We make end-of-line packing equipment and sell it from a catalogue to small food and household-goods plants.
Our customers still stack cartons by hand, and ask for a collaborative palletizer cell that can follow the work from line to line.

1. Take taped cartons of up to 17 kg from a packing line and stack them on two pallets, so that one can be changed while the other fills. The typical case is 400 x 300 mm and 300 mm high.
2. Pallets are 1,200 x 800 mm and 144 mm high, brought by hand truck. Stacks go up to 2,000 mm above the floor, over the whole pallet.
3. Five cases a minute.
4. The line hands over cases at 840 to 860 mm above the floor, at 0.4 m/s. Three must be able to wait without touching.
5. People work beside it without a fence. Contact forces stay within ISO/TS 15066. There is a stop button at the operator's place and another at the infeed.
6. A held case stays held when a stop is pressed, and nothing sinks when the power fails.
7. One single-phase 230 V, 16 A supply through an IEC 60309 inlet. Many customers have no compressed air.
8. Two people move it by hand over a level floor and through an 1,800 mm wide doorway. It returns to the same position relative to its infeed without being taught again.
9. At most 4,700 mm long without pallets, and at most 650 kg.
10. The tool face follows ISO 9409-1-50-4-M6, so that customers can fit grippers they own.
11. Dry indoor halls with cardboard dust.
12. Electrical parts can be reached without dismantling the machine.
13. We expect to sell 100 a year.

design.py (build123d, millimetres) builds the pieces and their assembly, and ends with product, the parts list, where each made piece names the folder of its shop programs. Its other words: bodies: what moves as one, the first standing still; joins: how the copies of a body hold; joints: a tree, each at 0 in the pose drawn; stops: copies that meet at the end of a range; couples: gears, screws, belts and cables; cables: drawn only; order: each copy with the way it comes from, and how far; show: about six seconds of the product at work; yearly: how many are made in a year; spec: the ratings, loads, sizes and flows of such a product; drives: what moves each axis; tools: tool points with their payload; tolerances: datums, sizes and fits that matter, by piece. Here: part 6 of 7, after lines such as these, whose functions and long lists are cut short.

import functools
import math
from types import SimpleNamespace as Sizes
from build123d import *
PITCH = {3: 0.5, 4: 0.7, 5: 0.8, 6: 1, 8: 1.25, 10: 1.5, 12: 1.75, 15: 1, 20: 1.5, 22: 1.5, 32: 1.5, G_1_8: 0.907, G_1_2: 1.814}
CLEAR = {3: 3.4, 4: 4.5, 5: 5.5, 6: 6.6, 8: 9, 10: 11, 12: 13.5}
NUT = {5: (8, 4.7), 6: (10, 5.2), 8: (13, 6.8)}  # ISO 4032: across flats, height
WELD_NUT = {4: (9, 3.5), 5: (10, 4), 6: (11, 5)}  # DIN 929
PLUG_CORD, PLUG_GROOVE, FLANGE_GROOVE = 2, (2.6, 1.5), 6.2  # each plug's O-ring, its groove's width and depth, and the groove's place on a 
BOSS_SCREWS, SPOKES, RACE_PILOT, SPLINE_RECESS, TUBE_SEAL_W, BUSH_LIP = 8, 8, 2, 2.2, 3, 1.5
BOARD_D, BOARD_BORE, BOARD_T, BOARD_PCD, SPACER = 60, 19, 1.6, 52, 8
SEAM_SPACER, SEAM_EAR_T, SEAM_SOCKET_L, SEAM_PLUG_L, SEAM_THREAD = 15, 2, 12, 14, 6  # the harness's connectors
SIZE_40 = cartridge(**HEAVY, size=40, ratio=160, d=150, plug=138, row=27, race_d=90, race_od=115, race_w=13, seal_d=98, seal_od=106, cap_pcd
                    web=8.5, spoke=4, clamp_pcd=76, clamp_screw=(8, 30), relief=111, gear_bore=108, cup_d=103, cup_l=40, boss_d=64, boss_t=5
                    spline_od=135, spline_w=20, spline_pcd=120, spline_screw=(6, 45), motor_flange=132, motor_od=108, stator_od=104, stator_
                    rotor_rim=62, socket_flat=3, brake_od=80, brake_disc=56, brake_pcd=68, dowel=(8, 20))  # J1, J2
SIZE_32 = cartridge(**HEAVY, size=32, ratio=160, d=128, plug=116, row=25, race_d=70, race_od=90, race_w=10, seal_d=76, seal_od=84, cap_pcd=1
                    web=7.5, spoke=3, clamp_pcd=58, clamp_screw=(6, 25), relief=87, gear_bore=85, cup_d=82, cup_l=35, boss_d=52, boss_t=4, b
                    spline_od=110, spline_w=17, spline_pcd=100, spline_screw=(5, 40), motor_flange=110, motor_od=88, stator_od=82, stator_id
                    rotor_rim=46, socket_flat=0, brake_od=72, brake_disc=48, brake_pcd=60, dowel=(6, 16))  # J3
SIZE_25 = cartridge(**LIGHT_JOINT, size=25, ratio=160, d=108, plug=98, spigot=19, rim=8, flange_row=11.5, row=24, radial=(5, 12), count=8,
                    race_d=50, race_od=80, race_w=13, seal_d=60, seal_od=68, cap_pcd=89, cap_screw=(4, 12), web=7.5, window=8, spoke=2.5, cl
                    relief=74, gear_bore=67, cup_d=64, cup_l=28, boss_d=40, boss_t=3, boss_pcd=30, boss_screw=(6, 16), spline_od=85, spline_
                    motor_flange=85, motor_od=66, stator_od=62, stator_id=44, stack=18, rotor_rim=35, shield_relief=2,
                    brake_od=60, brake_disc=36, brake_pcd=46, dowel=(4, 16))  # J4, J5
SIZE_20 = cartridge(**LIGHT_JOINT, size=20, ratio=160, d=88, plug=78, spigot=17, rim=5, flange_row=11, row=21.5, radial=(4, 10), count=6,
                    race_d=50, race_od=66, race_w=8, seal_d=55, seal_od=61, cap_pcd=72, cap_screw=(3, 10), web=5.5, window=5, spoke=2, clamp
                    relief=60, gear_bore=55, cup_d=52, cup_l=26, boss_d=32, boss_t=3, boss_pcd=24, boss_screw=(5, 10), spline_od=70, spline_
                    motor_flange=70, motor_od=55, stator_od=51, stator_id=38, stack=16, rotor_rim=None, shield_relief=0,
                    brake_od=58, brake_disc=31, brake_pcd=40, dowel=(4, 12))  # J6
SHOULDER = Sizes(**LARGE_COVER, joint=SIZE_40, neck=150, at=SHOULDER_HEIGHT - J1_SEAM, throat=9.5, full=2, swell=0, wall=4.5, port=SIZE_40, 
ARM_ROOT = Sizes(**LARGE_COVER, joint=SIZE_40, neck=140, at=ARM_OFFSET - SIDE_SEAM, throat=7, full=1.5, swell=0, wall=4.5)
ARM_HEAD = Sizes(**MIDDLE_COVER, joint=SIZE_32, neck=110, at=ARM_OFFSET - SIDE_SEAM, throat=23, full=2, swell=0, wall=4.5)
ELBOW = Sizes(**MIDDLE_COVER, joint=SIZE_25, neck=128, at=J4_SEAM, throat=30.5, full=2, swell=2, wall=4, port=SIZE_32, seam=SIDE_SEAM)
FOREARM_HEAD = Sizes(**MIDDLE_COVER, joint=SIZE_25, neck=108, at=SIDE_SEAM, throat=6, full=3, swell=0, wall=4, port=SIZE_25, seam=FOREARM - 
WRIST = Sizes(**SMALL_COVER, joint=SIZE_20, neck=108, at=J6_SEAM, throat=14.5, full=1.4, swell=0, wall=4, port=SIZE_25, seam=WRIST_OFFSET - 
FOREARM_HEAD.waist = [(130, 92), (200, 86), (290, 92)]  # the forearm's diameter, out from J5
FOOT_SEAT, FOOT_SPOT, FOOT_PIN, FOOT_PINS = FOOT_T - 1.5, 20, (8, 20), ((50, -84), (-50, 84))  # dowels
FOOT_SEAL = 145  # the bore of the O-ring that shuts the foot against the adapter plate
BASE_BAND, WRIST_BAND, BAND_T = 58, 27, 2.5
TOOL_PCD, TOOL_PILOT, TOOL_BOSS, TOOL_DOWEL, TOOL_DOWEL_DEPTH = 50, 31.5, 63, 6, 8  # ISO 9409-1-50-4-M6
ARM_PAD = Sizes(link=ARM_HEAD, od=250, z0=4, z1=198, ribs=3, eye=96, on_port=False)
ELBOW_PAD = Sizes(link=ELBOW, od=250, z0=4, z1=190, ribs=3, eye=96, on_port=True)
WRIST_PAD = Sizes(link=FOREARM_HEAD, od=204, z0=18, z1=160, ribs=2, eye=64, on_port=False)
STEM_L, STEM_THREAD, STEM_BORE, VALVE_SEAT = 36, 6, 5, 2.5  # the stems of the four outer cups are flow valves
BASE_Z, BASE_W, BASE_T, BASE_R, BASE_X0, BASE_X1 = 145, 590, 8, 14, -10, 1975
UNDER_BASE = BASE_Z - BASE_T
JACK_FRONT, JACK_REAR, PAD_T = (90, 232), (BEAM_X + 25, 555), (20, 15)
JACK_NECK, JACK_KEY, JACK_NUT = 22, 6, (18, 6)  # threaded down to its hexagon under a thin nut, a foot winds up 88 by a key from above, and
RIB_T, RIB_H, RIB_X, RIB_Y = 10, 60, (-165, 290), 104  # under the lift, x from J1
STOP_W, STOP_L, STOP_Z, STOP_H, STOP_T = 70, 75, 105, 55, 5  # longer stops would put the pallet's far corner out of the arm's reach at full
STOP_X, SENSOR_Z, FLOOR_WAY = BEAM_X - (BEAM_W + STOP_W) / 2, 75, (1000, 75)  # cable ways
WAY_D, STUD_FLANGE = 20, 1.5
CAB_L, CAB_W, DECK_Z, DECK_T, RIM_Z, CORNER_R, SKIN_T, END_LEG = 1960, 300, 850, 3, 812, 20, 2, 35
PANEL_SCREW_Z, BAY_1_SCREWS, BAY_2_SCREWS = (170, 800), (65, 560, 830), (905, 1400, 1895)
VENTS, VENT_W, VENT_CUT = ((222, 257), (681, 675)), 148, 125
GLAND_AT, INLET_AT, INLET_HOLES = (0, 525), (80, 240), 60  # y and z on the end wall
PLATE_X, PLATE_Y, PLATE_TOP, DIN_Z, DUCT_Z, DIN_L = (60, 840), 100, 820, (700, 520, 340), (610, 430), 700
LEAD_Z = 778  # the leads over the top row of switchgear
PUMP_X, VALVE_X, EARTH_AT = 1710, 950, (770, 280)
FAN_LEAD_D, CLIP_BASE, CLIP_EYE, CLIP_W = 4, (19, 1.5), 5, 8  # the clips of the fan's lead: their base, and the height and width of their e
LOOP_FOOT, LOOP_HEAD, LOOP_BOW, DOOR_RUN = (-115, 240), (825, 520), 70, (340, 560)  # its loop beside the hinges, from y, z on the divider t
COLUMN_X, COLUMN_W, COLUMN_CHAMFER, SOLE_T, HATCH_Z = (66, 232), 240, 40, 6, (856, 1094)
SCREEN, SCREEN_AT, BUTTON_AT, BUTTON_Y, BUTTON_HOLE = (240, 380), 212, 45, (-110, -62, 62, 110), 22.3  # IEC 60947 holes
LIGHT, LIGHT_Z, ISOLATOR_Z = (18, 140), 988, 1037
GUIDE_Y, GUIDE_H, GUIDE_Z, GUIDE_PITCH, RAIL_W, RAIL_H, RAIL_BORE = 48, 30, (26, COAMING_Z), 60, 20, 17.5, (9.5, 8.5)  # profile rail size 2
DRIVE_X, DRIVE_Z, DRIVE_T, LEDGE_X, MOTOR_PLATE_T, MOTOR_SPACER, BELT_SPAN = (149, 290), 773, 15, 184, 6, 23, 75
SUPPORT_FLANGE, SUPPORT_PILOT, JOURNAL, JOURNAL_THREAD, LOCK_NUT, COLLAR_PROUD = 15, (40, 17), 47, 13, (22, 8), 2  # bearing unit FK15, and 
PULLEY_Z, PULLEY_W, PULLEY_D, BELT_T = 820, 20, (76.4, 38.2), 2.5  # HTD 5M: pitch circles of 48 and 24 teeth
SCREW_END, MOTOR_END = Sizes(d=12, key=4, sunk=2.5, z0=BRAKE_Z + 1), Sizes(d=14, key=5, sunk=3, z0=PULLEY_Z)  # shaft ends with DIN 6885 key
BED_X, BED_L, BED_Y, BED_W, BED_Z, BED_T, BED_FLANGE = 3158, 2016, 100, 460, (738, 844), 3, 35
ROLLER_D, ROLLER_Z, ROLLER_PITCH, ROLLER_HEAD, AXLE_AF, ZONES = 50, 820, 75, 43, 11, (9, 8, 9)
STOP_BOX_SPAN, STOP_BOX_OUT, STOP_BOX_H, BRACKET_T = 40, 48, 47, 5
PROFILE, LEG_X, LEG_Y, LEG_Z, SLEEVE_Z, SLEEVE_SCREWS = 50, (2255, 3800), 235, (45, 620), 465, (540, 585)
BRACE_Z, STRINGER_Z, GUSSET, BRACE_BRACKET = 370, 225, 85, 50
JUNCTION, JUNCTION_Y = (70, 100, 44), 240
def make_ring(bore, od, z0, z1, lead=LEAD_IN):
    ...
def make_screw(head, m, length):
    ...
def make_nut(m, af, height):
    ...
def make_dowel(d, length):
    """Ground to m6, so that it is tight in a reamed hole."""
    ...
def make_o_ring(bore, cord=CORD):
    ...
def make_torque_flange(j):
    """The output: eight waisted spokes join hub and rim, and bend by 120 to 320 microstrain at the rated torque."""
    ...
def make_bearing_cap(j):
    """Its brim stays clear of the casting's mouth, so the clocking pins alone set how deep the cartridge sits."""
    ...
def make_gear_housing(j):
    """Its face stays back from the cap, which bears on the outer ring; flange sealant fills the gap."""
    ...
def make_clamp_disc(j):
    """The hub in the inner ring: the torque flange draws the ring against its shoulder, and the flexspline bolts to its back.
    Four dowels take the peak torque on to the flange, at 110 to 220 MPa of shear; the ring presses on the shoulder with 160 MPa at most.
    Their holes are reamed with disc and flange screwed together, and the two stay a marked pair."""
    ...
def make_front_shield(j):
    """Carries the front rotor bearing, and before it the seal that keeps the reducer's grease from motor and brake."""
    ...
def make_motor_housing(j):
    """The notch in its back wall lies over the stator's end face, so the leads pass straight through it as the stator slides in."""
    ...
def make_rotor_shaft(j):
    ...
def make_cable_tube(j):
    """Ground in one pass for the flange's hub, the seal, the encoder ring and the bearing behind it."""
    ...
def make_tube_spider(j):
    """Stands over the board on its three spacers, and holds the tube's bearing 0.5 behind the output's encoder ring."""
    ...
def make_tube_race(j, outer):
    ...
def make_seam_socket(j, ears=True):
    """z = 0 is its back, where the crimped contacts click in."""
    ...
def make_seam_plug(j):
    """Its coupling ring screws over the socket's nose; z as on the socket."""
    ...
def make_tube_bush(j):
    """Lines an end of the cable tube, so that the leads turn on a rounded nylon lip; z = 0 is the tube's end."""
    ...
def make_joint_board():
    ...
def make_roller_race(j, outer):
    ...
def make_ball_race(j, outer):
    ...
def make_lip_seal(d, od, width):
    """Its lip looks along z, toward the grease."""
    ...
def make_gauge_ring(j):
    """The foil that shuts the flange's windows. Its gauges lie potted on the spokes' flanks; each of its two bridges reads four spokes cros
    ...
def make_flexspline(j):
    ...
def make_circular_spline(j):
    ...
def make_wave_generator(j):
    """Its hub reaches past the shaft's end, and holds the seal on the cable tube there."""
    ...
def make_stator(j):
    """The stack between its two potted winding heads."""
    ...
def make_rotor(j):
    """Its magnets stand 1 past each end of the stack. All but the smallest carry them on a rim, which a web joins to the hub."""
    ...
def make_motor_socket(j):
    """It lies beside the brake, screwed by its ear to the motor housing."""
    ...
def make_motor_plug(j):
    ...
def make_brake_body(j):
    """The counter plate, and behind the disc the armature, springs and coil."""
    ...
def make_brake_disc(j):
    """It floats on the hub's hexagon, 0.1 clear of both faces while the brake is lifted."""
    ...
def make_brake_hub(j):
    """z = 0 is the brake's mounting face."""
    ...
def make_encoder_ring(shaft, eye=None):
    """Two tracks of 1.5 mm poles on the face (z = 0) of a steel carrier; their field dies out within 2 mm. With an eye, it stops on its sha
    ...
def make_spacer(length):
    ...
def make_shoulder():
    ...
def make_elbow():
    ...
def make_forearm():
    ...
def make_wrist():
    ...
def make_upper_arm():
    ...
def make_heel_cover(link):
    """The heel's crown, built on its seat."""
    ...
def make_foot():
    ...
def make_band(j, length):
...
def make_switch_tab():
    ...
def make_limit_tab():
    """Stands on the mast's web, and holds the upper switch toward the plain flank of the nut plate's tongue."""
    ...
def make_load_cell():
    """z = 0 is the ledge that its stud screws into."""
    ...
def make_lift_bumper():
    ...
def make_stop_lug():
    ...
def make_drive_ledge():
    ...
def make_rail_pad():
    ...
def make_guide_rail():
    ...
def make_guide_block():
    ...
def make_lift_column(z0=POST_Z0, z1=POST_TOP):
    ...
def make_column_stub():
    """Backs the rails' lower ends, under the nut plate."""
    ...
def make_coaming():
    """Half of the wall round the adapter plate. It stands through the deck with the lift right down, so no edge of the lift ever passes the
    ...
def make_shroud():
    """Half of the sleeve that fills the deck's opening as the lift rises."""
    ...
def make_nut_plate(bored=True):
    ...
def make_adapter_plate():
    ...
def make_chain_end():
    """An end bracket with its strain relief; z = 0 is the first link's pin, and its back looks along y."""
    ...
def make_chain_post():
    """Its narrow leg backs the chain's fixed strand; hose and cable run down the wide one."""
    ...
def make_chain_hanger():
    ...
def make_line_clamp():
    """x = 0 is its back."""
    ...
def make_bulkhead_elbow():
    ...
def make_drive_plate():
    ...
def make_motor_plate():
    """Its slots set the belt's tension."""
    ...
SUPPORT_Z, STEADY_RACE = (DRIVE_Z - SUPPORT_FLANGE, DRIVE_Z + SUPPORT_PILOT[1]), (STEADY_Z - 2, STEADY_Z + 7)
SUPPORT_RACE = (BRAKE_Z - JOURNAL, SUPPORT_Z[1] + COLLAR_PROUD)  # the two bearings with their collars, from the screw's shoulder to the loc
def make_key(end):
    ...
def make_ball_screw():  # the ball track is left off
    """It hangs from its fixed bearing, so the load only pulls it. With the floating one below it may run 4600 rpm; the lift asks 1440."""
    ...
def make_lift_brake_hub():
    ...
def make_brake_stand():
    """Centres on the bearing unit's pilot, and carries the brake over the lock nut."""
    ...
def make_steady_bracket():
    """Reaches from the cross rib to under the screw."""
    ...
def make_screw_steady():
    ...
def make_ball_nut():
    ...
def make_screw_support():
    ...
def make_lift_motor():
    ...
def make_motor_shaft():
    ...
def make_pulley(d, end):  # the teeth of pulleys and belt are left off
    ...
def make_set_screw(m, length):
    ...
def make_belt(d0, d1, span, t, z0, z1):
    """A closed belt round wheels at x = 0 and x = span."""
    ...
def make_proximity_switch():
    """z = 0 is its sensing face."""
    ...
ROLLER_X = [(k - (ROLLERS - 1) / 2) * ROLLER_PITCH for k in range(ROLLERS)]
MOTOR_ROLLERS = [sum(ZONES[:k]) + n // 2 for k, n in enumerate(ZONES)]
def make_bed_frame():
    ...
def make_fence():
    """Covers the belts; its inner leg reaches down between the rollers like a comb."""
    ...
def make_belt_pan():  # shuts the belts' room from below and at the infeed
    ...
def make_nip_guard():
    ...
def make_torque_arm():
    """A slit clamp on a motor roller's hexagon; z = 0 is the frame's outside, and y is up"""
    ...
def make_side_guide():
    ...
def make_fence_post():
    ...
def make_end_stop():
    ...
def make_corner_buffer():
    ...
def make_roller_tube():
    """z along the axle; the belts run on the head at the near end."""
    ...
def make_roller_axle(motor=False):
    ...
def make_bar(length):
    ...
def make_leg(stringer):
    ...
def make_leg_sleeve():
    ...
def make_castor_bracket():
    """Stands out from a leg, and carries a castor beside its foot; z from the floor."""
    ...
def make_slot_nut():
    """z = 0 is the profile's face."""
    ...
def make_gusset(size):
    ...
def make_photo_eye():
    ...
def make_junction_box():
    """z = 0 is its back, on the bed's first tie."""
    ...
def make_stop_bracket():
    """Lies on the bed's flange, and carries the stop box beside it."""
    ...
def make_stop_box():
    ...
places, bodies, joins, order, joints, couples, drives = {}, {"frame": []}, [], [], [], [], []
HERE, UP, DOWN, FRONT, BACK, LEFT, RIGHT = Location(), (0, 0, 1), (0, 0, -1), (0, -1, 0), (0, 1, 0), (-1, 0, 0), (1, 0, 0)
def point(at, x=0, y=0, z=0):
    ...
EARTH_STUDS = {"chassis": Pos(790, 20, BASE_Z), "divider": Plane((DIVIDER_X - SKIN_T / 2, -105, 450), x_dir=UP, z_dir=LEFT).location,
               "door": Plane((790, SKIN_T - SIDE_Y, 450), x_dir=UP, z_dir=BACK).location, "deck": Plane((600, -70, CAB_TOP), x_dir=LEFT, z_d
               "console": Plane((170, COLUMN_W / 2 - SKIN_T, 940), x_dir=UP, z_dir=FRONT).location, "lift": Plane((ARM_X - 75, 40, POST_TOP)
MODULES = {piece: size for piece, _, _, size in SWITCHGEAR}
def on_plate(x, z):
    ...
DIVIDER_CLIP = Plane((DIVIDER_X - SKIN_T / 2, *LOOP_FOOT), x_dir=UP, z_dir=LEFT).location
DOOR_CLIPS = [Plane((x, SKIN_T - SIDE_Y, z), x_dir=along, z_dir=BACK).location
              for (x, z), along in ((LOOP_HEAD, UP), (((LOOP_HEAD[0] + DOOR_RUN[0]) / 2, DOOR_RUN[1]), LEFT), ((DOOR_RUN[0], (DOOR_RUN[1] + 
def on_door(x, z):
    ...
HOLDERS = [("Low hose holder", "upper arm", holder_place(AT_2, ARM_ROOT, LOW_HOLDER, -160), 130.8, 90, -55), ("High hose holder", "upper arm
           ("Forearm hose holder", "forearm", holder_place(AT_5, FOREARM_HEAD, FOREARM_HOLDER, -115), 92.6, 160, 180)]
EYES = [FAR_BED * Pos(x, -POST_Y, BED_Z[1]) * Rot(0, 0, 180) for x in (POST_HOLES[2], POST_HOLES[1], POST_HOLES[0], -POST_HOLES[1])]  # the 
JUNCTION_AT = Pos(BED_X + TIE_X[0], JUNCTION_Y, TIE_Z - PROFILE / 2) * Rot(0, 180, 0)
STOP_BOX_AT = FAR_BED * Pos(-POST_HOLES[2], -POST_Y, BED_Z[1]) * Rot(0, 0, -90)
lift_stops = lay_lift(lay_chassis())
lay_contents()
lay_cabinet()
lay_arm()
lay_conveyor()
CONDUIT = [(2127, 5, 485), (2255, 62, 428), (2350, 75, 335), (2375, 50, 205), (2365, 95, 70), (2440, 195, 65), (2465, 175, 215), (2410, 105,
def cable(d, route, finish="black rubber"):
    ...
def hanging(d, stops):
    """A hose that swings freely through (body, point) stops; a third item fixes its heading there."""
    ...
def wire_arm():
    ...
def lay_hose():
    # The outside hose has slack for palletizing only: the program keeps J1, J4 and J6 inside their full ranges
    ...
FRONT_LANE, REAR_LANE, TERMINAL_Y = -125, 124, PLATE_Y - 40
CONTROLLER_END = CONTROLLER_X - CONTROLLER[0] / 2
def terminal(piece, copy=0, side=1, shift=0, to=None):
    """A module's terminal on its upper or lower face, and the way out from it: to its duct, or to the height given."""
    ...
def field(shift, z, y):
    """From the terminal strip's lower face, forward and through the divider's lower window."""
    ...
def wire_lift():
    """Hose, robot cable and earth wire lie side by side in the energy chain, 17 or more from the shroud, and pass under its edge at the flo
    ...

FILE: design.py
def wire_plate():
    wires = [(3, ("Mains filter", 0, 1, 15), ("Breaker", 0, 1, -12)), (3, ("Breaker", 0, 1, 0), ("Breaker", 1, 1, -12)), (3, ("Breaker", 1, 1, 0), ("Breaker", 2, 1, -12)),
             (3, ("Breaker", 0, 1, 12), ("Contactor", 0, -1, 12)), (3, ("Breaker", 1, 1, 12), ("Pump contactor", 0, -1)), (3, ("Breaker", 2, 1, 12), ("Power supply", 0, -1, -20)),
             (3, ("Contactor", 0, 1, 12), ("Contactor", 1, 1, -12)), (3, ("Contactor", 1, -1, 12), ("Lift amplifier", 0, -1, -15)),
             (3, ("Power supply", 0, -1, 20), ("Breaker", 3, 1, -12)), (3, ("Breaker", 3, 1, 12), ("Terminal strip", 0, 1, -110)),
             *((2.5, ("Breaker", 3, 1, 5 * k - 5), (module, 0, -1)) for k, module in enumerate(("PLC", "Safety controller", "Network switch"))),
             (3, ("Breaker", 3, 1, -16), ("Lift amplifier", 0, -1, -26)), (2.5, ("Breaker", 3, 1, 16), ("Load amplifier", 0, -1, -18)), (4, ("Load amplifier", 0, 1), ("Safety controller", 0, -1, 5)),
             (3, ("Power supply", 0, -1, 32), ("Breaker", 4, 1, -12)), (3, ("Breaker", 4, 1, 12), ("Contactor", 0, -1, -12)), (3, ("Contactor", 0, 1, 0), ("Contactor", 1, -1, -12)),
             *((2.5, ("Contactor", 1, 1, 5 + 3 * k), ("Roller drive", k, -1)) for k in range(len(ZONES))),
             (2, ("Safety controller", 0, -1, -10), ("Contactor", 0, 1, -12)), (2, ("Safety controller", 0, -1, -20), ("Contactor", 1, 1, 18)),
             *((2, ("Safety controller", 0, -1, 22 + 4 * k), ("Roller drive", k, -1, -15)) for k in range(len(ZONES))), (2, ("Safety controller", 0, -1, -30), ("Lift amplifier", 0, 1, -15)),
             (2, ("PLC", 0, -1, 40), ("Pump contactor", 0, 1)), (4, ("Network switch", 0, -1, 12), ("Lift amplifier", 0, 1)), (4, ("Network switch", 0, -1, -12), ("PLC", 0, -1, 55)),
             (5, ("Lift amplifier", 0, 1, 20), ("Braking resistor", 0, -1)), (3, ("Braking resistor", 0, -1, 20), ("Safety controller", 0, -1, 17)),
             (6, ("PLC", 0, -1, 22), ("Terminal strip", 0, 1, -80)), (4, ("Safety controller", 0, -1, 12), ("Terminal strip", 0, 1, -60)),
             *((5, ("Roller drive", k, -1, 15), ("Terminal strip", 0, 1, 20 * k)) for k in range(len(ZONES)))]
    for d, a, b in wires:
        start, end = terminal(*a), terminal(*b)
        (x0, _, z0), (x1, _, z1) = start[1], end[1]
        if z0 != z1:
            between = [(x0, -40, z0), (x1, -40, z1)]
        else:
            step = math.copysign(20, x1 - x0)
            between = [(x0 + step, PLATE_Y - 15, z0), (x1 - step, PLATE_Y - 15, z0)] * (abs(x1 - x0) > 70)
        cable(d, start + between + end[::-1], "blue rubber" if d < 3 else "black rubber")


def wire_cabinet():
    def top(piece, shift, y):
        start = terminal(piece, 0, 1, shift, LEAD_Z)
        return [*start, (start[1][0], y, start[1][2])]

    def console(x, y, depth, spread):
        """Up through the deck, the column and the head's tray to a unit's back."""
        return [(way_x + spread[0], spread[1], z) for z in (LEAD_Z, 1080)] + [point(HEAD_AT, *spot) for spot in ((105, spread[1], -130), (105, spread[1], -75), (x, y, -75), (x, y, -depth))]

    way_x, isolator, left = CONSOLE_WAY[0], COLUMN_X[0] + 50, CONTROLLER_END
    y, z = INLET_AT
    cable(8, [(CAB_L - 12, y, z), (1914, y, z), (1921, REAR_LANE + 6, z + 75), (1820, REAR_LANE, z + 75), (1700, REAR_LANE, z + 55), (1500, REAR_LANE, z), (990, REAR_LANE, z), (900, 65, z), (820, -65, z), (way_x - 70, -65, z), (way_x - 70, -65, 720), (way_x, -24, 790), (way_x, -24, 960),
              (way_x, -5, ISOLATOR_Z), (isolator, -5, ISOLATOR_Z)])
    cable(8, [(isolator, 5, ISOLATOR_Z), (way_x + 22, 5, ISOLATOR_Z), (way_x + 22, 5, 800), (way_x - 4, -48, 740), (way_x - 4, -48, DUCT_Z[1]), *terminal("Mains filter", 0, 1, -15)[::-1]])
    cable(4, [*field(100, z - 12, 25), (925, 80, z - 12), (980, REAR_LANE, z - 12), (1930, REAR_LANE, z - 12), (1930, y, z - 12), (CAB_L - 12, y, z - 12)], "green rubber")
    cable(4, [*terminal("Terminal strip", 0, -1, 112, EARTH_AT[1]), point(on_plate(*EARTH_AT), -40, 0, 3.4), point(on_plate(*EARTH_AT), -19, 0, 3.4)], "green rubber")
    lugs = {name: [point(at, x, 0, STUD_FLANGE + 3.4) for x in (-60, -19)] for name, at in EARTH_STUDS.items()}
    below, above = (lambda shift, z: terminal("Terminal strip", 0, -1, shift, z)), (lambda shift: terminal("Terminal strip", 0, 1, shift, DUCT_Z[1] - 30))
    cable(4, [*below(92, 200), (692, 20, 170), *lugs["chassis"]], "green rubber")
    cable(4, [*below(78, 292), (678, -105, 292), (lugs["divider"][0].X, -105, 292), *lugs["divider"]], "green rubber")
    cable(4, [*below(70, 280), (670, -70, 280), (825, -70, 240), (825, -130, 240), *(("door", spot) for spot in lugs["door"])], "green rubber")
    cable(4, [*above(80), (680, -70, DUCT_Z[1] - 30), (680, -70, lugs["deck"][0].Z), *lugs["deck"]], "green rubber")
    cable(4, [*above(60), (660, -70, DUCT_Z[1] - 30), (660, -70, 815), (170, 32, 815), (170, 32, lugs["console"][0].Z), *lugs["console"]], "green rubber")
    start = terminal("Breaker", 2, 1, 0)
    cable(7, [*start, (start[1][0], -72, DUCT_Z[1]), (560, -72, DUCT_Z[1]), (760, -55, 560), (900, -55, 560), (1000, FRONT_LANE, 680), (left, FRONT_LANE, 680)])
    start = terminal("Contactor", 1, 1, -3)
    cable(9, [*start, (start[1][0], -55, DUCT_Z[0]), (900, -55, DUCT_Z[0]), (1000, FRONT_LANE, 700), (left, FRONT_LANE, 700)])
    for piece, y, z, finish in (("Network switch", -40, 740, "blue rubber"), ("Safety controller", -55, 720, "yellow rubber")):
        cable(5, [*top(piece, 14, y), (790, y, LEAD_Z), (820, y, z - 80), (900, y, z - 80), (990, FRONT_LANE, z), (left, FRONT_LANE, z)], finish)
    start = terminal("Pump contactor", 0, -1, 14)
    cable(7, [*start, (start[1][0], -60, DUCT_Z[1]), (800, -60, 370), (900, -60, 370), (980, FRONT_LANE, 335), (PUMP_X + 60, FRONT_LANE, 335), (PUMP_X + 60, -35, 335)])
    cable(4, [*field(85, 222, 12), (VALVE_X - 23, 12, 222)], "grey rubber")
    x, y, under = *FLOOR_WAY, UNDER_BASE - RIB_H - 12
    pallets = [[(x + 20, side * 150, under), (STOP_X, side * 150, under), (STOP_X, side * 220, SENSOR_Z), (STOP_X, side * (BASE_W / 2 + STOP_L), SENSOR_Z)] for side in (1, -1)]
    for k, end in enumerate(pallets):
        level, lane_y = 224 - 14 * k, y + 3 - 6 * k
        cable(4, [*field(40 - 30 * k, level, 20), (912, lane_y, level), (x, lane_y, level), (x, lane_y, under), *end], "grey rubber")
    # The fan's lead rises in a slack bow beside the hinges, so that the door twists it rather than bends it
    foot, head, fan = point(DIVIDER_CLIP, z=CLIP_EYE), point(DOOR_CLIPS[0], z=CLIP_EYE), point(on_door(*VENTS[0]), VENT_CUT / 2, 13, -25)
    start, (x, z), straight = terminal("Terminal strip", 0, -1, -10, foot.Z - 40), DOOR_RUN, Vector(0, 0, 35)
    loop = [(start[1][0], foot.Y, start[1][2]), (foot.X, foot.Y, start[1][2]), foot + straight, (foot.X - LOOP_BOW, foot.Y - 5, (foot.Z + head.Z) / 2)]
    on_the_door = [head - straight, (head.X, head.Y, z), (x, head.Y, z), (x, head.Y, fan.Z + 70), (x, fan.Y, fan.Z), fan]
    cable(FAN_LEAD_D, [*start, *loop, *(("door", spot) for spot in on_the_door)], "grey rubber")
    cable(6, top("Network switch", -10, -22) + console(SCREEN_AT - 20, 30, 45, (22, -22)), "blue rubber")
    cable(4, top("PLC", 45, -30) + console(SCREEN_AT - 20, -40, 45, (12, -30)), "grey rubber")
    cable(4, top("Safety controller", -20, -10) + console(BUTTON_AT, 0, 45, (0, -10)), "yellow rubber")
    for k, y in enumerate(BUTTON_Y):
        cable(4, top("PLC", 7 * k, 14 + 5 * k) + console(BUTTON_AT, y, 42, (7 * k - 18, 14 + 5 * k)), "grey rubber")
    for side in (1, -1):
        strip = chamfer_plane(side).location * Pos(0, LIGHT_Z - 50, 0)
        cable(4, [*top("PLC", 5 * side - 30, 6 * side), (way_x - 28, 6 * side, LEAD_Z), (way_x - 28, 6 * side, 890), point(strip, z=-45), point(strip, z=-10)], "grey rubber")
    y, z = GLAND_AT
    cable(10, [*field(-40, 250, -45)[:3], (780, -45, 385), (900, -45, 385), (980, FRONT_LANE, 385), (1924, FRONT_LANE, 385), (1924, y, 440), (1924, y, z), (CAB_L + 24, y, z)], "grey rubber")

def wire_conveyor():
    y, z = GLAND_AT
    hanging(18, [("frame", (CAB_L + 24, y, z), RIGHT), *(("frame", spot) for spot in CONDUIT), ("frame", point(JUNCTION_AT, 0, -JUNCTION[1] / 2, JUNCTION[2] / 2), (0, 1, 0.6))])
    box, web, edge = JUNCTION_AT.position, BED_Y + BED_W / 2 + BED_T, BED_Y + BED_W / 2 + BED_FLANGE
    ends = [[(BED_X + ROLLER_X[k] - 40, web + 30, ROLLER_Z - 25), (BED_X + ROLLER_X[k], web + 30, ROLLER_Z), (BED_X + ROLLER_X[k], web + 7, ROLLER_Z)] for k in MOTOR_ROLLERS]
    ends += [[point(at, 22, 34, -50), point(at, 22, 34, 16), point(at, 22, 12, 16)] for at in EYES]
    ends.append([point(STOP_BOX_AT, STOP_BOX_OUT, 0, z) for z in (-50, BRACKET_T)])
    for k, end in enumerate(ends):
        x, level, last = box.X + 8 * (k - 3.5), BED_Z[0] + 15 + 5 * k, Vector(end[0])
        along = [(x + 60, web + 12, level), (last.X - 60, web + 12, level)] if last.X > x + 150 else []
        cable(4, [(x, box.Y + JUNCTION[1] / 2, box.Z - JUNCTION[2] / 2), (x, edge + 16, box.Z - JUNCTION[2] / 2), (x, edge + 16, level), *along, *end], "grey rubber")


wire_arm()
lay_hose()
wire_lift()
wire_plate()
wire_cabinet()
wire_conveyor()


def copies(name, shape):
    return [at * shape for at in places[name]]


if __name__ == "__main__":
    assembly = Compound(children=[
        *copies("Chassis", make_chassis()),  # Chassis
        *copies("Cross beam", make_cross_beam()),  # Cross beam
        *copies("Dock sleeve", make_dock_sleeve()),  # Dock sleeve
        *copies("Front castor pad", make_castor_pad(FRONT_JACK, PAD_T[0])),  # Front castor pad
        *copies("Rear castor pad", make_castor_pad(REAR_JACK, PAD_T[1])),  # Rear castor pad
        *copies("Cross rib", make_cross_rib()),  # Cross rib
        *copies("Long rib", make_long_rib()),  # Long rib
        *copies("Steady bracket", make_steady_bracket()),  # Steady bracket
        *copies("Mast", make_mast()),  # Mast
        *copies("Drive ledge", make_drive_ledge()),  # Drive ledge
        *copies("Chain post", make_chain_post()),  # Chain post
        *copies("Switch tab", make_switch_tab()),  # Switch tab
        *copies("Limit tab", make_limit_tab()),  # Limit tab
        *copies("Pallet stop", make_pallet_stop()),  # Pallet stop
        *copies("Earth stud", make_earth_stud()),  # Earth stud
        *copies("Lock washer", make_ring(5.3, 10, 0, 0.6, 0.1)),  # Lock washer
        *copies("Earth lug", make_earth_lug(5)),  # Earth lug
        *copies("Nut M5", make_nut(5, *NUT[5])),  # Nut M5
        *copies("Grommet", make_grommet(WAY_D, BASE_T, 14)),  # Grommet
        *copies("Ballast", make_ballast()),  # Ballast
        *copies("Pallet sensor", make_pallet_sensor()),  # Pallet sensor
        *copies("Castor plate", make_castor_plate()),  # Castor plate
        *copies("Castor fork", make_castor_fork()),  # Castor fork
        *copies("Castor wheel", make_castor_wheel()),  # Castor wheel
        *copies("Levelling foot", make_levelling_foot(12, 32, BASE_Z - 4, JACK_KEY)),  # Levelling foot
        *copies("Nut M12", make_nut(12, *JACK_NUT)),  # Nut M12
        *copies("Lift column", make_lift_column()),  # Lift column
        *copies("Nut plate", make_nut_plate()),  # Nut plate
        *copies("Column stub", make_column_stub()),  # Column stub
        *copies("Stop lug", make_stop_lug()),  # Stop lug
        *copies("Adapter plate", make_adapter_plate()),  # Adapter plate
        *copies("Shroud", make_shroud()),  # Shroud
        *copies("Coaming", make_coaming()),  # Coaming
        *copies("Rail pad", make_rail_pad()),  # Rail pad
        *copies("Guide rail", make_guide_rail()),  # Guide rail
        *copies("Rail cap", make_ring(0, RAIL_BORE[0] + 0.04, -2.5, 0, 0.2)),  # Rail cap
        *copies("Guide block", make_guide_block()),  # Guide block
        *copies("Chain hanger", make_chain_hanger()),  # Chain hanger
        *copies("Chain end", make_chain_end()),  # Chain end
        *copies("Proximity switch", make_proximity_switch()),  # Proximity switch
        *copies("Switch nut", make_nut(12, 17, 4)),  # Switch nut
        *copies("Lift bumper", make_lift_bumper()),  # Lift bumper
        *copies("Line clamp", make_line_clamp()),  # Line clamp
        *copies("Lift motor", make_lift_motor()),  # Lift motor
        *copies("Lift motor shaft", make_motor_shaft()),  # Lift motor shaft
        *copies("Motor plate", make_motor_plate()),  # Motor plate
        *copies("Motor key", make_key(MOTOR_END)),  # Motor key
        *copies("Motor pulley", make_pulley(PULLEY_D[1], MOTOR_END)),  # Motor pulley
        *copies("Set screw", make_set_screw(5, 8)),  # Set screw
        *copies("Drive plate", make_drive_plate()),  # Drive plate
        *copies("Screw support", make_screw_support()),  # Screw support
        *copies("Support race", make_ring(15, 25.9, *SUPPORT_RACE)),  # Support race
        *copies("Screw lock nut", make_nut(15, *LOCK_NUT)),  # Screw lock nut
        *copies("Brake stand", make_brake_stand()),  # Brake stand
        *copies("Load cell", make_load_cell()),  # Load cell
        *copies("Washer M5", make_ring(5.3, 10, 0, 1, 0.1)),  # Washer M5
        *copies("Ball nut", make_ball_nut()),  # Ball nut
        *copies("Ball screw", make_ball_screw()),  # Ball screw
        *copies("Screw key", make_key(SCREW_END)),  # Screw key
        *copies("Lift brake hub", make_lift_brake_hub()),  # Lift brake hub
        *copies("Brake 32", make_brake_body(SIZE_32)),  # Brake 32
        *copies("Brake disc 32", make_brake_disc(SIZE_32)),  # Brake disc 32
        *copies("Screw pulley", make_pulley(PULLEY_D[0], SCREW_END)),  # Screw pulley
        *copies("Motor spacer", make_ring(CLEAR[6], 14, 0, MOTOR_SPACER)),  # Motor spacer
        *copies("Washer M6", make_ring(6.4, 12, 0, 1.6, 0.1)),  # Washer M6
        *copies("Lift belt", make_belt(*(d - BELT_T for d in PULLEY_D), BELT_SPAN, BELT_T, PULLEY_Z + 2.5, PULLEY_Z + 17.5)),  # Lift belt
        *copies("Screw steady", make_screw_steady()),  # Screw steady
        *copies("Steady race", make_ring(15, 31.9, *STEADY_RACE)),  # Steady race
        *copies("Mounting plate", make_mounting_plate()),  # Mounting plate
        *copies("DIN rail", make_din_rail()),  # DIN rail
        *copies("Wiring duct", make_duct()),  # Wiring duct
        *copies("PLC", make_module(*MODULES["PLC"])),  # PLC
        *copies("Safety controller", make_module(*MODULES["Safety controller"])),  # Safety controller
        *copies("Network switch", make_module(*MODULES["Network switch"])),  # Network switch
        *copies("Roller drive", make_module(*MODULES["Roller drive"])),  # Roller drive
        *copies("Power supply", make_module(*MODULES["Power supply"])),  # Power supply
        *copies("Contactor", make_module(*MODULES["Contactor"])),  # Contactor
        *copies("Pump contactor", make_module(*MODULES["Pump contactor"])),  # Pump contactor
        *copies("Lift amplifier", make_module(*MODULES["Lift amplifier"])),  # Lift amplifier
        *copies("Braking resistor", make_module(*MODULES["Braking resistor"])),  # Braking resistor
        *copies("Load amplifier", make_module(*MODULES["Load amplifier"])),  # Load amplifier
        *copies("Mains filter", make_module(*MODULES["Mains filter"])),  # Mains filter
        *copies("Breaker", make_module(*MODULES["Breaker"])),  # Breaker
        *copies("Terminal strip", make_module(*MODULES["Terminal strip"])),  # Terminal strip
        *copies("Valve unit", make_valve_unit()),  # Valve unit
        *copies("Controller shelf", make_shelf()),  # Controller shelf
        *copies("Divider", make_divider()),  # Divider
        *copies("Floor rail", make_rail(top=False)),  # Floor rail
        *copies("Weld nut M5", make_nut(5, *WELD_NUT[5])),  # Weld nut M5
        *copies("Top rail", make_rail(top=True)),  # Top rail
        *copies("Weld nut M6", make_nut(6, *WELD_NUT[6])),  # Weld nut M6
        *copies("Lane guard", make_lane_guard()),  # Lane guard
        *copies("End wall", make_end_wall()),  # End wall
        *copies("Gland wall", make_end_wall(glands=True)),  # Gland wall
        *copies("Hinge pin", make_hinge_half(on_door=False)),  # Hinge pin
        *copies("Stay stud", make_stay_stud()),  # Stay stud
        *copies("Plate stay", make_plate_stay()),  # Plate stay
        *copies("Cable gland", make_gland()),  # Cable gland
        *copies("Ring nut M32", make_nut(32, 41, 7)),  # Ring nut M32
        *copies("Exhaust silencer", make_panel_fitting(26, 50, 12)),  # Exhaust silencer
        *copies("Ring nut M22", make_nut(22, 27, 5)),  # Ring nut M22
        *copies("Mains inlet", make_mains_inlet()),  # Mains inlet
        *copies("Arm controller", make_controller()),  # Arm controller
        *copies("Vacuum pump", make_pump()),  # Vacuum pump
        *copies("Door", make_door()),  # Door
        *copies("Hinge socket", make_hinge_half(on_door=True)),  # Hinge socket
        *copies("Filter fan", make_vent(60)),  # Filter fan
        *copies("Outlet filter", make_vent(20)),  # Outlet filter
        *copies("Rating plate", make_plate(95, 100)),  # Rating plate
        *copies("Cable clip", make_cable_clip()),  # Cable clip
        *copies("Lock body", make_panel_fitting(28, 5, 14, bore=12)),  # Lock body
        *copies("Lock cam", make_lock_cam()),  # Lock cam
        *copies("Deck", make_deck()),  # Deck
        *copies("Deck rim", make_deck_rim()),  # Deck rim
        *copies("Weld nut M4", make_nut(4, *WELD_NUT[4])),  # Weld nut M4
        *copies("Console column", make_console_column()),  # Console column
        *copies("Console sole", make_console_sole()),  # Console sole
        *copies("Console back", make_console_back()),  # Console back
        *copies("Head tray", make_head_tray()),  # Head tray
        *copies("Light strip", make_light_strip()),  # Light strip
        *copies("Isolator", make_isolator()),  # Isolator
        *copies("Isolator handle", make_isolator_handle()),  # Isolator handle
        *copies("Console plate", make_plate(112, 60)),  # Console plate
        *copies("Console head", make_console_head()),  # Console head
        *copies("Touch panel", make_touch_panel()),  # Touch panel
        *copies("Touch glass", make_touch_glass()),  # Touch glass
        *copies("Stop button", make_panel_fitting(62, 4, 45)),  # Stop button
        *copies("Stop mushroom", make_mushroom()),  # Stop mushroom
        *copies("Push button", make_panel_fitting(31, 11, 42)),  # Push button
        *copies("Console hatch", make_console_hatch()),  # Console hatch
        *copies("Drive cover", make_drive_cover()),  # Drive cover
        *copies("Deck lid", make_deck_lid()),  # Deck lid
        *copies("Perforated panel", make_perforated_panel()),  # Perforated panel
        *copies("Short rear panel", make_rear_panel(BAY_1, BAY_1_SCREWS)),  # Short rear panel
        *copies("Long rear panel", make_rear_panel(BAY_2, BAY_2_SCREWS)),  # Long rear panel
        *copies("Foot dowel", make_dowel(*FOOT_PIN)),  # Foot dowel
        *copies("Foot", make_foot()),  # Foot
        *copies("Foot seal", make_o_ring(FOOT_SEAL, PLUG_CORD)),  # Foot seal
        *copies("Base socket", make_base_socket()),  # Base socket
        *copies("Shoulder", make_shoulder()),  # Shoulder
        *copies("Rotor shaft 40", make_rotor_shaft(SIZE_40)),  # Rotor shaft 40
        *copies("Rotor 40", make_rotor(SIZE_40)),  # Rotor 40
        *copies("Bearing 6805 inner", make_ball_race(SIZE_40, outer=False)),  # Bearing 6805 inner
        *copies("Bearing 6805 outer", make_ball_race(SIZE_40, outer=True)),  # Bearing 6805 outer
        *copies("Motor housing 40", make_motor_housing(SIZE_40)),  # Motor housing 40
        *copies("Stator 40", make_stator(SIZE_40)),  # Stator 40
        *copies("Front shield 40", make_front_shield(SIZE_40)),  # Front shield 40
        *copies("Shaft seal large", make_lip_seal(SIZE_40.ball_d, SIZE_40.shaft_seal, SIZE_40.seal_w)),  # Shaft seal large
        *copies("Wave generator 40", make_wave_generator(SIZE_40)),  # Wave generator 40
        *copies("Tube seal large", make_lip_seal(SIZE_40.tube_d, SIZE_40.shaft_end, TUBE_SEAL_W)),  # Tube seal large
        *copies("Gear housing 40", make_gear_housing(SIZE_40)),  # Gear housing 40
        *copies("Plug seal 40", make_o_ring(SIZE_40.groove_root, PLUG_CORD)),  # Plug seal 40
        *copies("Roller bearing 40 outer", make_roller_race(SIZE_40, outer=True)),  # Roller bearing 40 outer
        *copies("Roller bearing 40 inner", make_roller_race(SIZE_40, outer=False)),  # Roller bearing 40 inner
        *copies("Bearing cap 40", make_bearing_cap(SIZE_40)),  # Bearing cap 40
        *copies("Lip seal 40", make_lip_seal(SIZE_40.seal_d, SIZE_40.seal_od, SIZE_40.seal_w)),  # Lip seal 40
        *copies("Clamp disc 40", make_clamp_disc(SIZE_40)),  # Clamp disc 40
        *copies("Clamp dowel 40", make_dowel(*SIZE_40.dowel)),  # Clamp dowel 40
        *copies("Torque flange 40", make_torque_flange(SIZE_40)),  # Torque flange 40
        *copies("Gauge ring 40", make_gauge_ring(SIZE_40)),  # Gauge ring 40
        *copies("Flexspline 40", make_flexspline(SIZE_40)),  # Flexspline 40
        *copies("Cable tube 40", make_cable_tube(SIZE_40)),  # Cable tube 40
        *copies("Circular spline 40", make_circular_spline(SIZE_40)),  # Circular spline 40
        *copies("Brake hub large", make_brake_hub(SIZE_40)),  # Brake hub large
        *copies("Brake 40", make_brake_body(SIZE_40)),  # Brake 40
        *copies("Brake disc 40", make_brake_disc(SIZE_40)),  # Brake disc 40
        *copies("Motor encoder large", make_encoder_ring(SIZE_40.shaft_end, SIZE_40.shaft_bore)),  # Motor encoder large
        *copies("Ring screw", make_set_screw(3, 4)),  # Ring screw
        *copies("Board spacer", make_spacer(SPACER)),  # Board spacer
        *copies("Joint board", make_joint_board()),  # Joint board
        *copies("Output encoder large", make_encoder_ring(SIZE_40.tube_d)),  # Output encoder large
        *copies("Tube spider large", make_tube_spider(SIZE_40)),  # Tube spider large
        *copies("Tube bearing large inner", make_tube_race(SIZE_40, outer=False)),  # Tube bearing large inner
        *copies("Tube bearing large outer", make_tube_race(SIZE_40, outer=True)),  # Tube bearing large outer
        *copies("Seam socket large", make_seam_socket(SIZE_40)),  # Seam socket large
        *copies("Seam plug large", make_seam_plug(SIZE_40)),  # Seam plug large
        *copies("Tube bush large", make_tube_bush(SIZE_40)),  # Tube bush large
        *copies("Motor socket", make_motor_socket(SIZE_40)),  # Motor socket
        *copies("Arm lock washer", make_ring(3.2, 6, 0, 0.4, 0.1)),  # Arm lock washer
        *copies("Arm earth lug", make_earth_lug(3)),  # Arm earth lug
        *copies("Seam spacer", make_spacer(SEAM_SPACER)),  # Seam spacer
        *copies("Line socket", make_seam_socket(SIZE_25, ears=False)),  # Line socket
        *copies("Motor plug", make_motor_plug(SIZE_40)),  # Motor plug
        *copies("Clocking pin 6", make_dowel(SIZE_40.radial[0], SIZE_40.pin_l)),  # Clocking pin 6
        *copies("Base ring", make_band(SIZE_40, BASE_BAND)),  # Base ring
        *copies("Upper arm", make_upper_arm()),  # Upper arm
        *copies("Rotor shaft 32", make_rotor_shaft(SIZE_32)),  # Rotor shaft 32
        *copies("Rotor 32", make_rotor(SIZE_32)),  # Rotor 32
        *copies("Motor housing 32", make_motor_housing(SIZE_32)),  # Motor housing 32
        *copies("Stator 32", make_stator(SIZE_32)),  # Stator 32
        *copies("Front shield 32", make_front_shield(SIZE_32)),  # Front shield 32
        *copies("Wave generator 32", make_wave_generator(SIZE_32)),  # Wave generator 32
        *copies("Gear housing 32", make_gear_housing(SIZE_32)),  # Gear housing 32
        *copies("Plug seal 32", make_o_ring(SIZE_32.groove_root, PLUG_CORD)),  # Plug seal 32
        *copies("Roller bearing 32 outer", make_roller_race(SIZE_32, outer=True)),  # Roller bearing 32 outer
        *copies("Roller bearing 32 inner", make_roller_race(SIZE_32, outer=False)),  # Roller bearing 32 inner
        *copies("Bearing cap 32", make_bearing_cap(SIZE_32)),  # Bearing cap 32
        *copies("Lip seal 32", make_lip_seal(SIZE_32.seal_d, SIZE_32.seal_od, SIZE_32.seal_w)),  # Lip seal 32
        *copies("Clamp disc 32", make_clamp_disc(SIZE_32)),  # Clamp disc 32
        *copies("Clamp dowel 32", make_dowel(*SIZE_32.dowel)),  # Clamp dowel 32
        *copies("Torque flange 32", make_torque_flange(SIZE_32)),  # Torque flange 32
        *copies("Gauge ring 32", make_gauge_ring(SIZE_32)),  # Gauge ring 32
        *copies("Flexspline 32", make_flexspline(SIZE_32)),  # Flexspline 32
        *copies("Cable tube 32", make_cable_tube(SIZE_32)),  # Cable tube 32
        *copies("Circular spline 32", make_circular_spline(SIZE_32)),  # Circular spline 32
        *copies("Elbow", make_elbow()),  # Elbow
        *copies("Rotor shaft 25", make_rotor_shaft(SIZE_25)),  # Rotor shaft 25
        *copies("Rotor 25", make_rotor(SIZE_25)),  # Rotor 25
        *copies("Bearing 6803 inner", make_ball_race(SIZE_20, outer=False)),  # Bearing 6803 inner
        *copies("Bearing 6803 outer", make_ball_race(SIZE_20, outer=True)),  # Bearing 6803 outer
        *copies("Motor housing 25", make_motor_housing(SIZE_25)),  # Motor housing 25
        *copies("Stator 25", make_stator(SIZE_25)),  # Stator 25
        *copies("Front shield 25", make_front_shield(SIZE_25)),  # Front shield 25
        *copies("Shaft seal small", make_lip_seal(SIZE_25.ball_d, SIZE_25.shaft_seal, SIZE_25.seal_w)),  # Shaft seal small
        *copies("Wave generator 25", make_wave_generator(SIZE_25)),  # Wave generator 25
        *copies("Tube seal small", make_lip_seal(SIZE_25.tube_d, SIZE_25.shaft_end, TUBE_SEAL_W)),  # Tube seal small
        *copies("Gear housing 25", make_gear_housing(SIZE_25)),  # Gear housing 25
        *copies("Plug seal 25", make_o_ring(SIZE_25.groove_root, PLUG_CORD)),  # Plug seal 25
        *copies("Roller bearing 25 outer", make_roller_race(SIZE_25, outer=True)),  # Roller bearing 25 outer
        *copies("Roller bearing 25 inner", make_roller_race(SIZE_25, outer=False)),  # Roller bearing 25 inner
        *copies("Bearing cap 25", make_bearing_cap(SIZE_25)),  # Bearing cap 25
        *copies("Lip seal 25", make_lip_seal(SIZE_25.seal_d, SIZE_25.seal_od, SIZE_25.seal_w)),  # Lip seal 25
        *copies("Clamp disc 25", make_clamp_disc(SIZE_25)),  # Clamp disc 25
        *copies("Clamp dowel 25", make_dowel(*SIZE_25.dowel)),  # Clamp dowel 25
        *copies("Torque flange 25", make_torque_flange(SIZE_25)),  # Torque flange 25
        *copies("Gauge ring 25", make_gauge_ring(SIZE_25)),  # Gauge ring 25
        *copies("Flexspline 25", make_flexspline(SIZE_25)),  # Flexspline 25
        *copies("Cable tube 25", make_cable_tube(SIZE_25)),  # Cable tube 25
        *copies("Circular spline 25", make_circular_spline(SIZE_25)),  # Circular spline 25
        *copies("Brake hub small", make_brake_hub(SIZE_25)),  # Brake hub small
        *copies("Brake 25", make_brake_body(SIZE_25)),  # Brake 25
        *copies("Brake disc 25", make_brake_disc(SIZE_25)),  # Brake disc 25
        *copies("Motor encoder small", make_encoder_ring(SIZE_25.shaft_end, SIZE_25.shaft_bore)),  # Motor encoder small
        *copies("Output encoder small", make_encoder_ring(SIZE_25.tube_d)),  # Output encoder small
        *copies("Tube spider small", make_tube_spider(SIZE_25)),  # Tube spider small
        *copies("Tube bearing small inner", make_tube_race(SIZE_25, outer=False)),  # Tube bearing small inner
        *copies("Tube bearing small outer", make_tube_race(SIZE_25, outer=True)),  # Tube bearing small outer
        *copies("Seam socket small", make_seam_socket(SIZE_25)),  # Seam socket small
        *copies("Seam plug small", make_seam_plug(SIZE_25)),  # Seam plug small
        *copies("Tube bush small", make_tube_bush(SIZE_25)),  # Tube bush small
        *copies("Wrist motor socket", make_motor_socket(SIZE_25)),  # Wrist motor socket
        *copies("Wrist motor plug", make_motor_plug(SIZE_25)),  # Wrist motor plug
        *copies("Clocking pin 5", make_dowel(SIZE_25.radial[0], SIZE_25.pin_l)),  # Clocking pin 5
        *copies("Forearm", make_forearm()),  # Forearm
        *copies("Wrist", make_wrist()),  # Wrist
        *copies("Rotor shaft 20", make_rotor_shaft(SIZE_20)),  # Rotor shaft 20
        *copies("Rotor 20", make_rotor(SIZE_20)),  # Rotor 20
        *copies("Motor housing 20", make_motor_housing(SIZE_20)),  # Motor housing 20
        *copies("Stator 20", make_stator(SIZE_20)),  # Stator 20
        *copies("Front shield 20", make_front_shield(SIZE_20)),  # Front shield 20
        *copies("Wave generator 20", make_wave_generator(SIZE_20)),  # Wave generator 20
        *copies("Gear housing 20", make_gear_housing(SIZE_20)),  # Gear housing 20
        *copies("Plug seal 20", make_o_ring(SIZE_20.groove_root, PLUG_CORD)),  # Plug seal 20
        *copies("Roller bearing 20 outer", make_roller_race(SIZE_20, outer=True)),  # Roller bearing 20 outer
        *copies("Roller bearing 20 inner", make_roller_race(SIZE_20, outer=False)),  # Roller bearing 20 inner
        *copies("Bearing cap 20", make_bearing_cap(SIZE_20)),  # Bearing cap 20
        *copies("Lip seal 20", make_lip_seal(SIZE_20.seal_d, SIZE_20.seal_od, SIZE_20.seal_w)),  # Lip seal 20
        *copies("Clamp disc 20", make_clamp_disc(SIZE_20)),  # Clamp disc 20
        *copies("Clamp dowel 20", make_dowel(*SIZE_20.dowel)),  # Clamp dowel 20
        *copies("Torque flange 20", make_torque_flange(SIZE_20)),  # Torque flange 20
        *copies("Gauge ring 20", make_gauge_ring(SIZE_20)),  # Gauge ring 20
        *copies("Flexspline 20", make_flexspline(SIZE_20)),  # Flexspline 20
        *copies("Cable tube 20", make_cable_tube(SIZE_20)),  # Cable tube 20
        *copies("Circular spline 20", make_circular_spline(SIZE_20)),  # Circular spline 20
        *copies("Brake 20", make_brake_body(SIZE_20)),  # Brake 20
        *copies("Brake disc 20", make_brake_disc(SIZE_20)),  # Brake disc 20
        *copies("Clocking pin 4", make_dowel(SIZE_20.radial[0], SIZE_20.pin_l)),  # Clocking pin 4
        *copies("Wrist ring", make_band(SIZE_20, WRIST_BAND)),  # Wrist ring
        *copies("Tool flange", make_tool_flange()),  # Tool flange
        *copies("Robot plug", make_robot_plug()),  # Robot plug
        *copies("Bulkhead elbow", make_bulkhead_elbow()),  # Bulkhead elbow
        *copies("O-ring 61", make_o_ring(61)),  # O-ring 61
        *copies("Shoulder cover", make_heel_cover(SHOULDER)),  # Shoulder cover
        *copies("Arm root cover", make_heel_cover(ARM_ROOT)),  # Arm root cover
        *copies("O-ring 51", make_o_ring(51)),  # O-ring 51
        *copies("Arm head cover", make_heel_cover(ARM_HEAD)),  # Arm head cover

        *copies("Elbow cover", make_heel_cover(ELBOW)),  # Elbow cover
        *copies("Forearm cover", make_heel_cover(FOREARM_HEAD)),  # Forearm cover
        *copies("O-ring 37", make_o_ring(37)),  # O-ring 37
        *copies("Wrist cover", make_heel_cover(WRIST)),  # Wrist cover
        *copies("Manifold", make_manifold()),  # Manifold
        *copies("Plenum seal", make_plenum_seal()),  # Plenum seal
        *copies("Cup carrier", make_cup_carrier()),  # Cup carrier
        *copies("Gripper guard", make_guard()),  # Gripper guard
        *copies("Flow valve", make_cup_stem(VALVE_SEAT)),  # Flow valve
        *copies("Cup stem", make_cup_stem(STEM_BORE)),  # Cup stem
        *copies("Suction cup", make_cup()),  # Suction cup
        *copies("Hose elbow", make_hose_elbow()),  # Hose elbow
        *copies("Vacuum switch", make_vacuum_switch()),  # Vacuum switch
        *copies("Tool grommet", make_tool_grommet()),  # Tool grommet
        *copies("Dowel", make_dowel(TOOL_DOWEL, 12)),  # Dowel
        *copies("Gripper adapter", make_gripper_adapter()),  # Gripper adapter
        *copies("Arm pad left", make_pad(ARM_PAD, 1)),  # Arm pad left
        *copies("Arm pad right", make_pad(ARM_PAD, -1)),  # Arm pad right
        *copies("Elbow strap", make_pad_strap(ARM_PAD)),  # Elbow strap
        *copies("Elbow pad left", make_pad(ELBOW_PAD, 1)),  # Elbow pad left
        *copies("Elbow pad right", make_pad(ELBOW_PAD, -1)),  # Elbow pad right
        *copies("Wrist pad left", make_pad(WRIST_PAD, 1)),  # Wrist pad left
        *copies("Wrist pad right", make_pad(WRIST_PAD, -1)),  # Wrist pad right
        *copies("Wrist strap", make_pad_strap(WRIST_PAD)),  # Wrist strap
        *copies("Low hose holder", make_hose_holder(*HOLDERS[0][3:])),  # Low hose holder
        *copies("High hose holder", make_hose_holder(*HOLDERS[1][3:])),  # High hose holder
        *copies("Forearm hose holder", make_hose_holder(*HOLDERS[2][3:])),  # Forearm hose holder
        *copies("Bed frame", make_bed_frame()),  # Bed frame
        *copies("Leg sleeve", make_leg_sleeve()),  # Leg sleeve
        *copies("Belt pan", make_belt_pan()),  # Belt pan
        *copies("Roller axle", make_roller_axle()),  # Roller axle
        *copies("Roller tube", make_roller_tube()),  # Roller tube
        *copies("Motor roller axle", make_roller_axle(motor=True)),  # Motor roller axle
        *copies("Motor roller tube", make_roller_tube()),  # Motor roller tube
        *copies("Roller belt", make_belt(ROLLER_HEAD, ROLLER_HEAD, ROLLER_PITCH, 2.5, 0, 7)),  # Roller belt
        *copies("Bed tie", make_bar(BED_W)),  # Bed tie
        *copies("Nip guard", make_nip_guard()),  # Nip guard
        *copies("Torque arm", make_torque_arm()),  # Torque arm
        *copies("Slot nut", make_slot_nut()),  # Slot nut
        *copies("Junction box", make_junction_box()),  # Junction box
        *copies("End stop", make_end_stop()),  # End stop
        *copies("Corner buffer", make_corner_buffer()),  # Corner buffer
        *copies("Fence post", make_fence_post()),  # Fence post
        *copies("Nut M6", make_nut(6, *NUT[6])),  # Nut M6
        *copies("Fence", make_fence()),  # Fence
        *copies("Photo eye", make_photo_eye()),  # Photo eye
        *copies("Stop bracket", make_stop_bracket()),  # Stop bracket
        *copies("Side guide", make_side_guide()),  # Side guide
        *copies("Stop box", make_stop_box()),  # Stop box
        *copies("Stop box mushroom", make_mushroom()),  # Stop box mushroom
        *copies("Far leg", make_leg(stringer=True)),  # Far leg
        *copies("Stringer", make_bar(LEG_X[1] - LEG_X[0] - PROFILE)),  # Stringer
        *copies("Gusset", make_gusset(GUSSET)),  # Gusset
        *copies("Leg brace", make_bar(2 * LEG_Y - PROFILE)),  # Leg brace
        *copies("Near leg", make_leg(stringer=False)),  # Near leg
        *copies("Brace bracket", make_gusset(BRACE_BRACKET)),  # Brace bracket
        *copies("Castor bracket", make_castor_bracket()),  # Castor bracket
        *copies("Dock link", make_dock_link()),  # Dock link
        *copies("Dock post", make_dock_post()),  # Dock post
        *copies("Leg foot", make_levelling_foot(8, 48, LEG_Z[0] + 24)),  # Leg foot
        *copies("Nut M8", make_nut(8, *NUT[8])),  # Nut M8
        *copies("Dock base", make_dock_plate(164, 170, 20, 0)),  # Dock base
        *copies("Dock plate", make_dock_plate(120, 216, 0, 25)),  # Dock plate
        *copies("Dock pin", make_dock_pin()),  # Dock pin
        *copies("Dock lever", make_dock_lever()),  # Dock lever
        *copies("Button screw M3x6", make_screw("Button", 3, 6)),  # Button screw M3x6
        *copies("Button screw M3x10", make_screw("Button", 3, 10)),  # Button screw M3x10
        *copies("Button screw M4x8", make_screw("Button", 4, 8)),  # Button screw M4x8
        *copies("Button screw M4x10", make_screw("Button", 4, 10)),  # Button screw M4x10
        *copies("Button screw M4x12", make_screw("Button", 4, 12)),  # Button screw M4x12
        *copies("Button screw M5x10", make_screw("Button", 5, 10)),  # Button screw M5x10
        *copies("Button screw M5x12", make_screw("Button", 5, 12)),  # Button screw M5x12
        *copies("Button screw M6x10", make_screw("Button", 6, 10)),  # Button screw M6x10
        *copies("Button screw M6x12", make_screw("Button", 6, 12)),  # Button screw M6x12
        *copies("Button screw M6x14", make_screw("Button", 6, 14)),  # Button screw M6x14
        *copies("Button screw M6x18", make_screw("Button", 6, 18)),  # Button screw M6x18
        *copies("Button screw M6x25", make_screw("Button", 6, 25)),  # Button screw M6x25
        *copies("Button screw M8x16", make_screw("Button", 8, 16)),  # Button screw M8x16
        *copies("Button screw M8x20", make_screw("Button", 8, 20)),  # Button screw M8x20
        *copies("Button screw M8x40", make_screw("Button", 8, 40)),  # Button screw M8x40
        *copies("Cap screw M3x10", make_screw("Cap", 3, 10)),  # Cap screw M3x10
        *copies("Cap screw M3x14", make_screw("Cap", 3, 14)),  # Cap screw M3x14
        *copies("Cap screw M3x25", make_screw("Cap", 3, 25)),  # Cap screw M3x25
        *copies("Cap screw M4x16", make_screw("Cap", 4, 16)),  # Cap screw M4x16
        *copies("Cap screw M4x20", make_screw("Cap", 4, 20)),  # Cap screw M4x20
        *copies("Cap screw M4x22", make_screw("Cap", 4, 22)),  # Cap screw M4x22
        *copies("Cap screw M4x30", make_screw("Cap", 4, 30)),  # Cap screw M4x30
        *copies("Cap screw M4x35", make_screw("Cap", 4, 35)),  # Cap screw M4x35
        *copies("Cap screw M5x10", make_screw("Cap", 5, 10)),  # Cap screw M5x10
        *copies("Cap screw M5x14", make_screw("Cap", 5, 14)),  # Cap screw M5x14
        *copies("Cap screw M5x20", make_screw("Cap", 5, 20)),  # Cap screw M5x20
        *copies("Cap screw M5x25", make_screw("Cap", 5, 25)),  # Cap screw M5x25
        *copies("Cap screw M5x40", make_screw("Cap", 5, 40)),  # Cap screw M5x40
        *copies("Cap screw M6x10", make_screw("Cap", 6, 10)),  # Cap screw M6x10
        *copies("Cap screw M6x12", make_screw("Cap", 6, 12)),  # Cap screw M6x12
        *copies("Cap screw M6x14", make_screw("Cap", 6, 14)),  # Cap screw M6x14
        *copies("Cap screw M6x16", make_screw("Cap", 6, 16)),  # Cap screw M6x16
        *copies("Cap screw M6x25", make_screw("Cap", 6, 25)),  # Cap screw M6x25
        *copies("Cap screw M6x45", make_screw("Cap", 6, 45)),  # Cap screw M6x45
        *copies("Cap screw M6x80", make_screw("Cap", 6, 80)),  # Cap screw M6x80
        *copies("Cap screw M8x16", make_screw("Cap", 8, 16)),  # Cap screw M8x16
        *copies("Cap screw M8x25", make_screw("Cap", 8, 25)),  # Cap screw M8x25
        *copies("Cap screw M8x30", make_screw("Cap", 8, 30)),  # Cap screw M8x30
        *copies("Cap screw M8x70", make_screw("Cap", 8, 70)),  # Cap screw M8x70
        *copies("Cap screw M10x20", make_screw("Cap", 10, 20)),  # Cap screw M10x20
        *copies("Cap screw M10x25", make_screw("Cap", 10, 25)),  # Cap screw M10x25
        *copies("Cap screw M12x25", make_screw("Cap", 12, 25)),  # Cap screw M12x25
        *copies("Sunk screw M3x10", make_screw("Sunk", 3, 10)),  # Sunk screw M3x10
        *copies("Sunk screw M4x10", make_screw("Sunk", 4, 10)),  # Sunk screw M4x10
        *copies("Sunk screw M4x12", make_screw("Sunk", 4, 12)),  # Sunk screw M4x12
        *copies("Sunk screw M5x12", make_screw("Sunk", 5, 12)),  # Sunk screw M5x12
        *copies("Sunk screw M5x16", make_screw("Sunk", 5, 16)),  # Sunk screw M5x16
        *copies("Sunk screw M6x14", make_screw("Sunk", 6, 14)),  # Sunk screw M6x14
        *copies("Sunk screw M6x40", make_screw("Sunk", 6, 40)),  # Sunk screw M6x40
    ])


def made(name, material, finish):
    return {name: {"folder": name.lower().replace(" ", "_"), "material": material, "finish": finish}}


def bought(name, what, finish=None, material=None, grams=None, threads=None, **words):
    given = {"bought": what, "finish": finish, "material": material, "grams": grams, "threads": threads, **words}
    return {name: {key: value for key, value in given.items() if value}}


def thread(male, d, start, end, pitch=None):
    return {"male": male, "d": d, "pitch": pitch or PITCH[d], "from": start, "to": end}
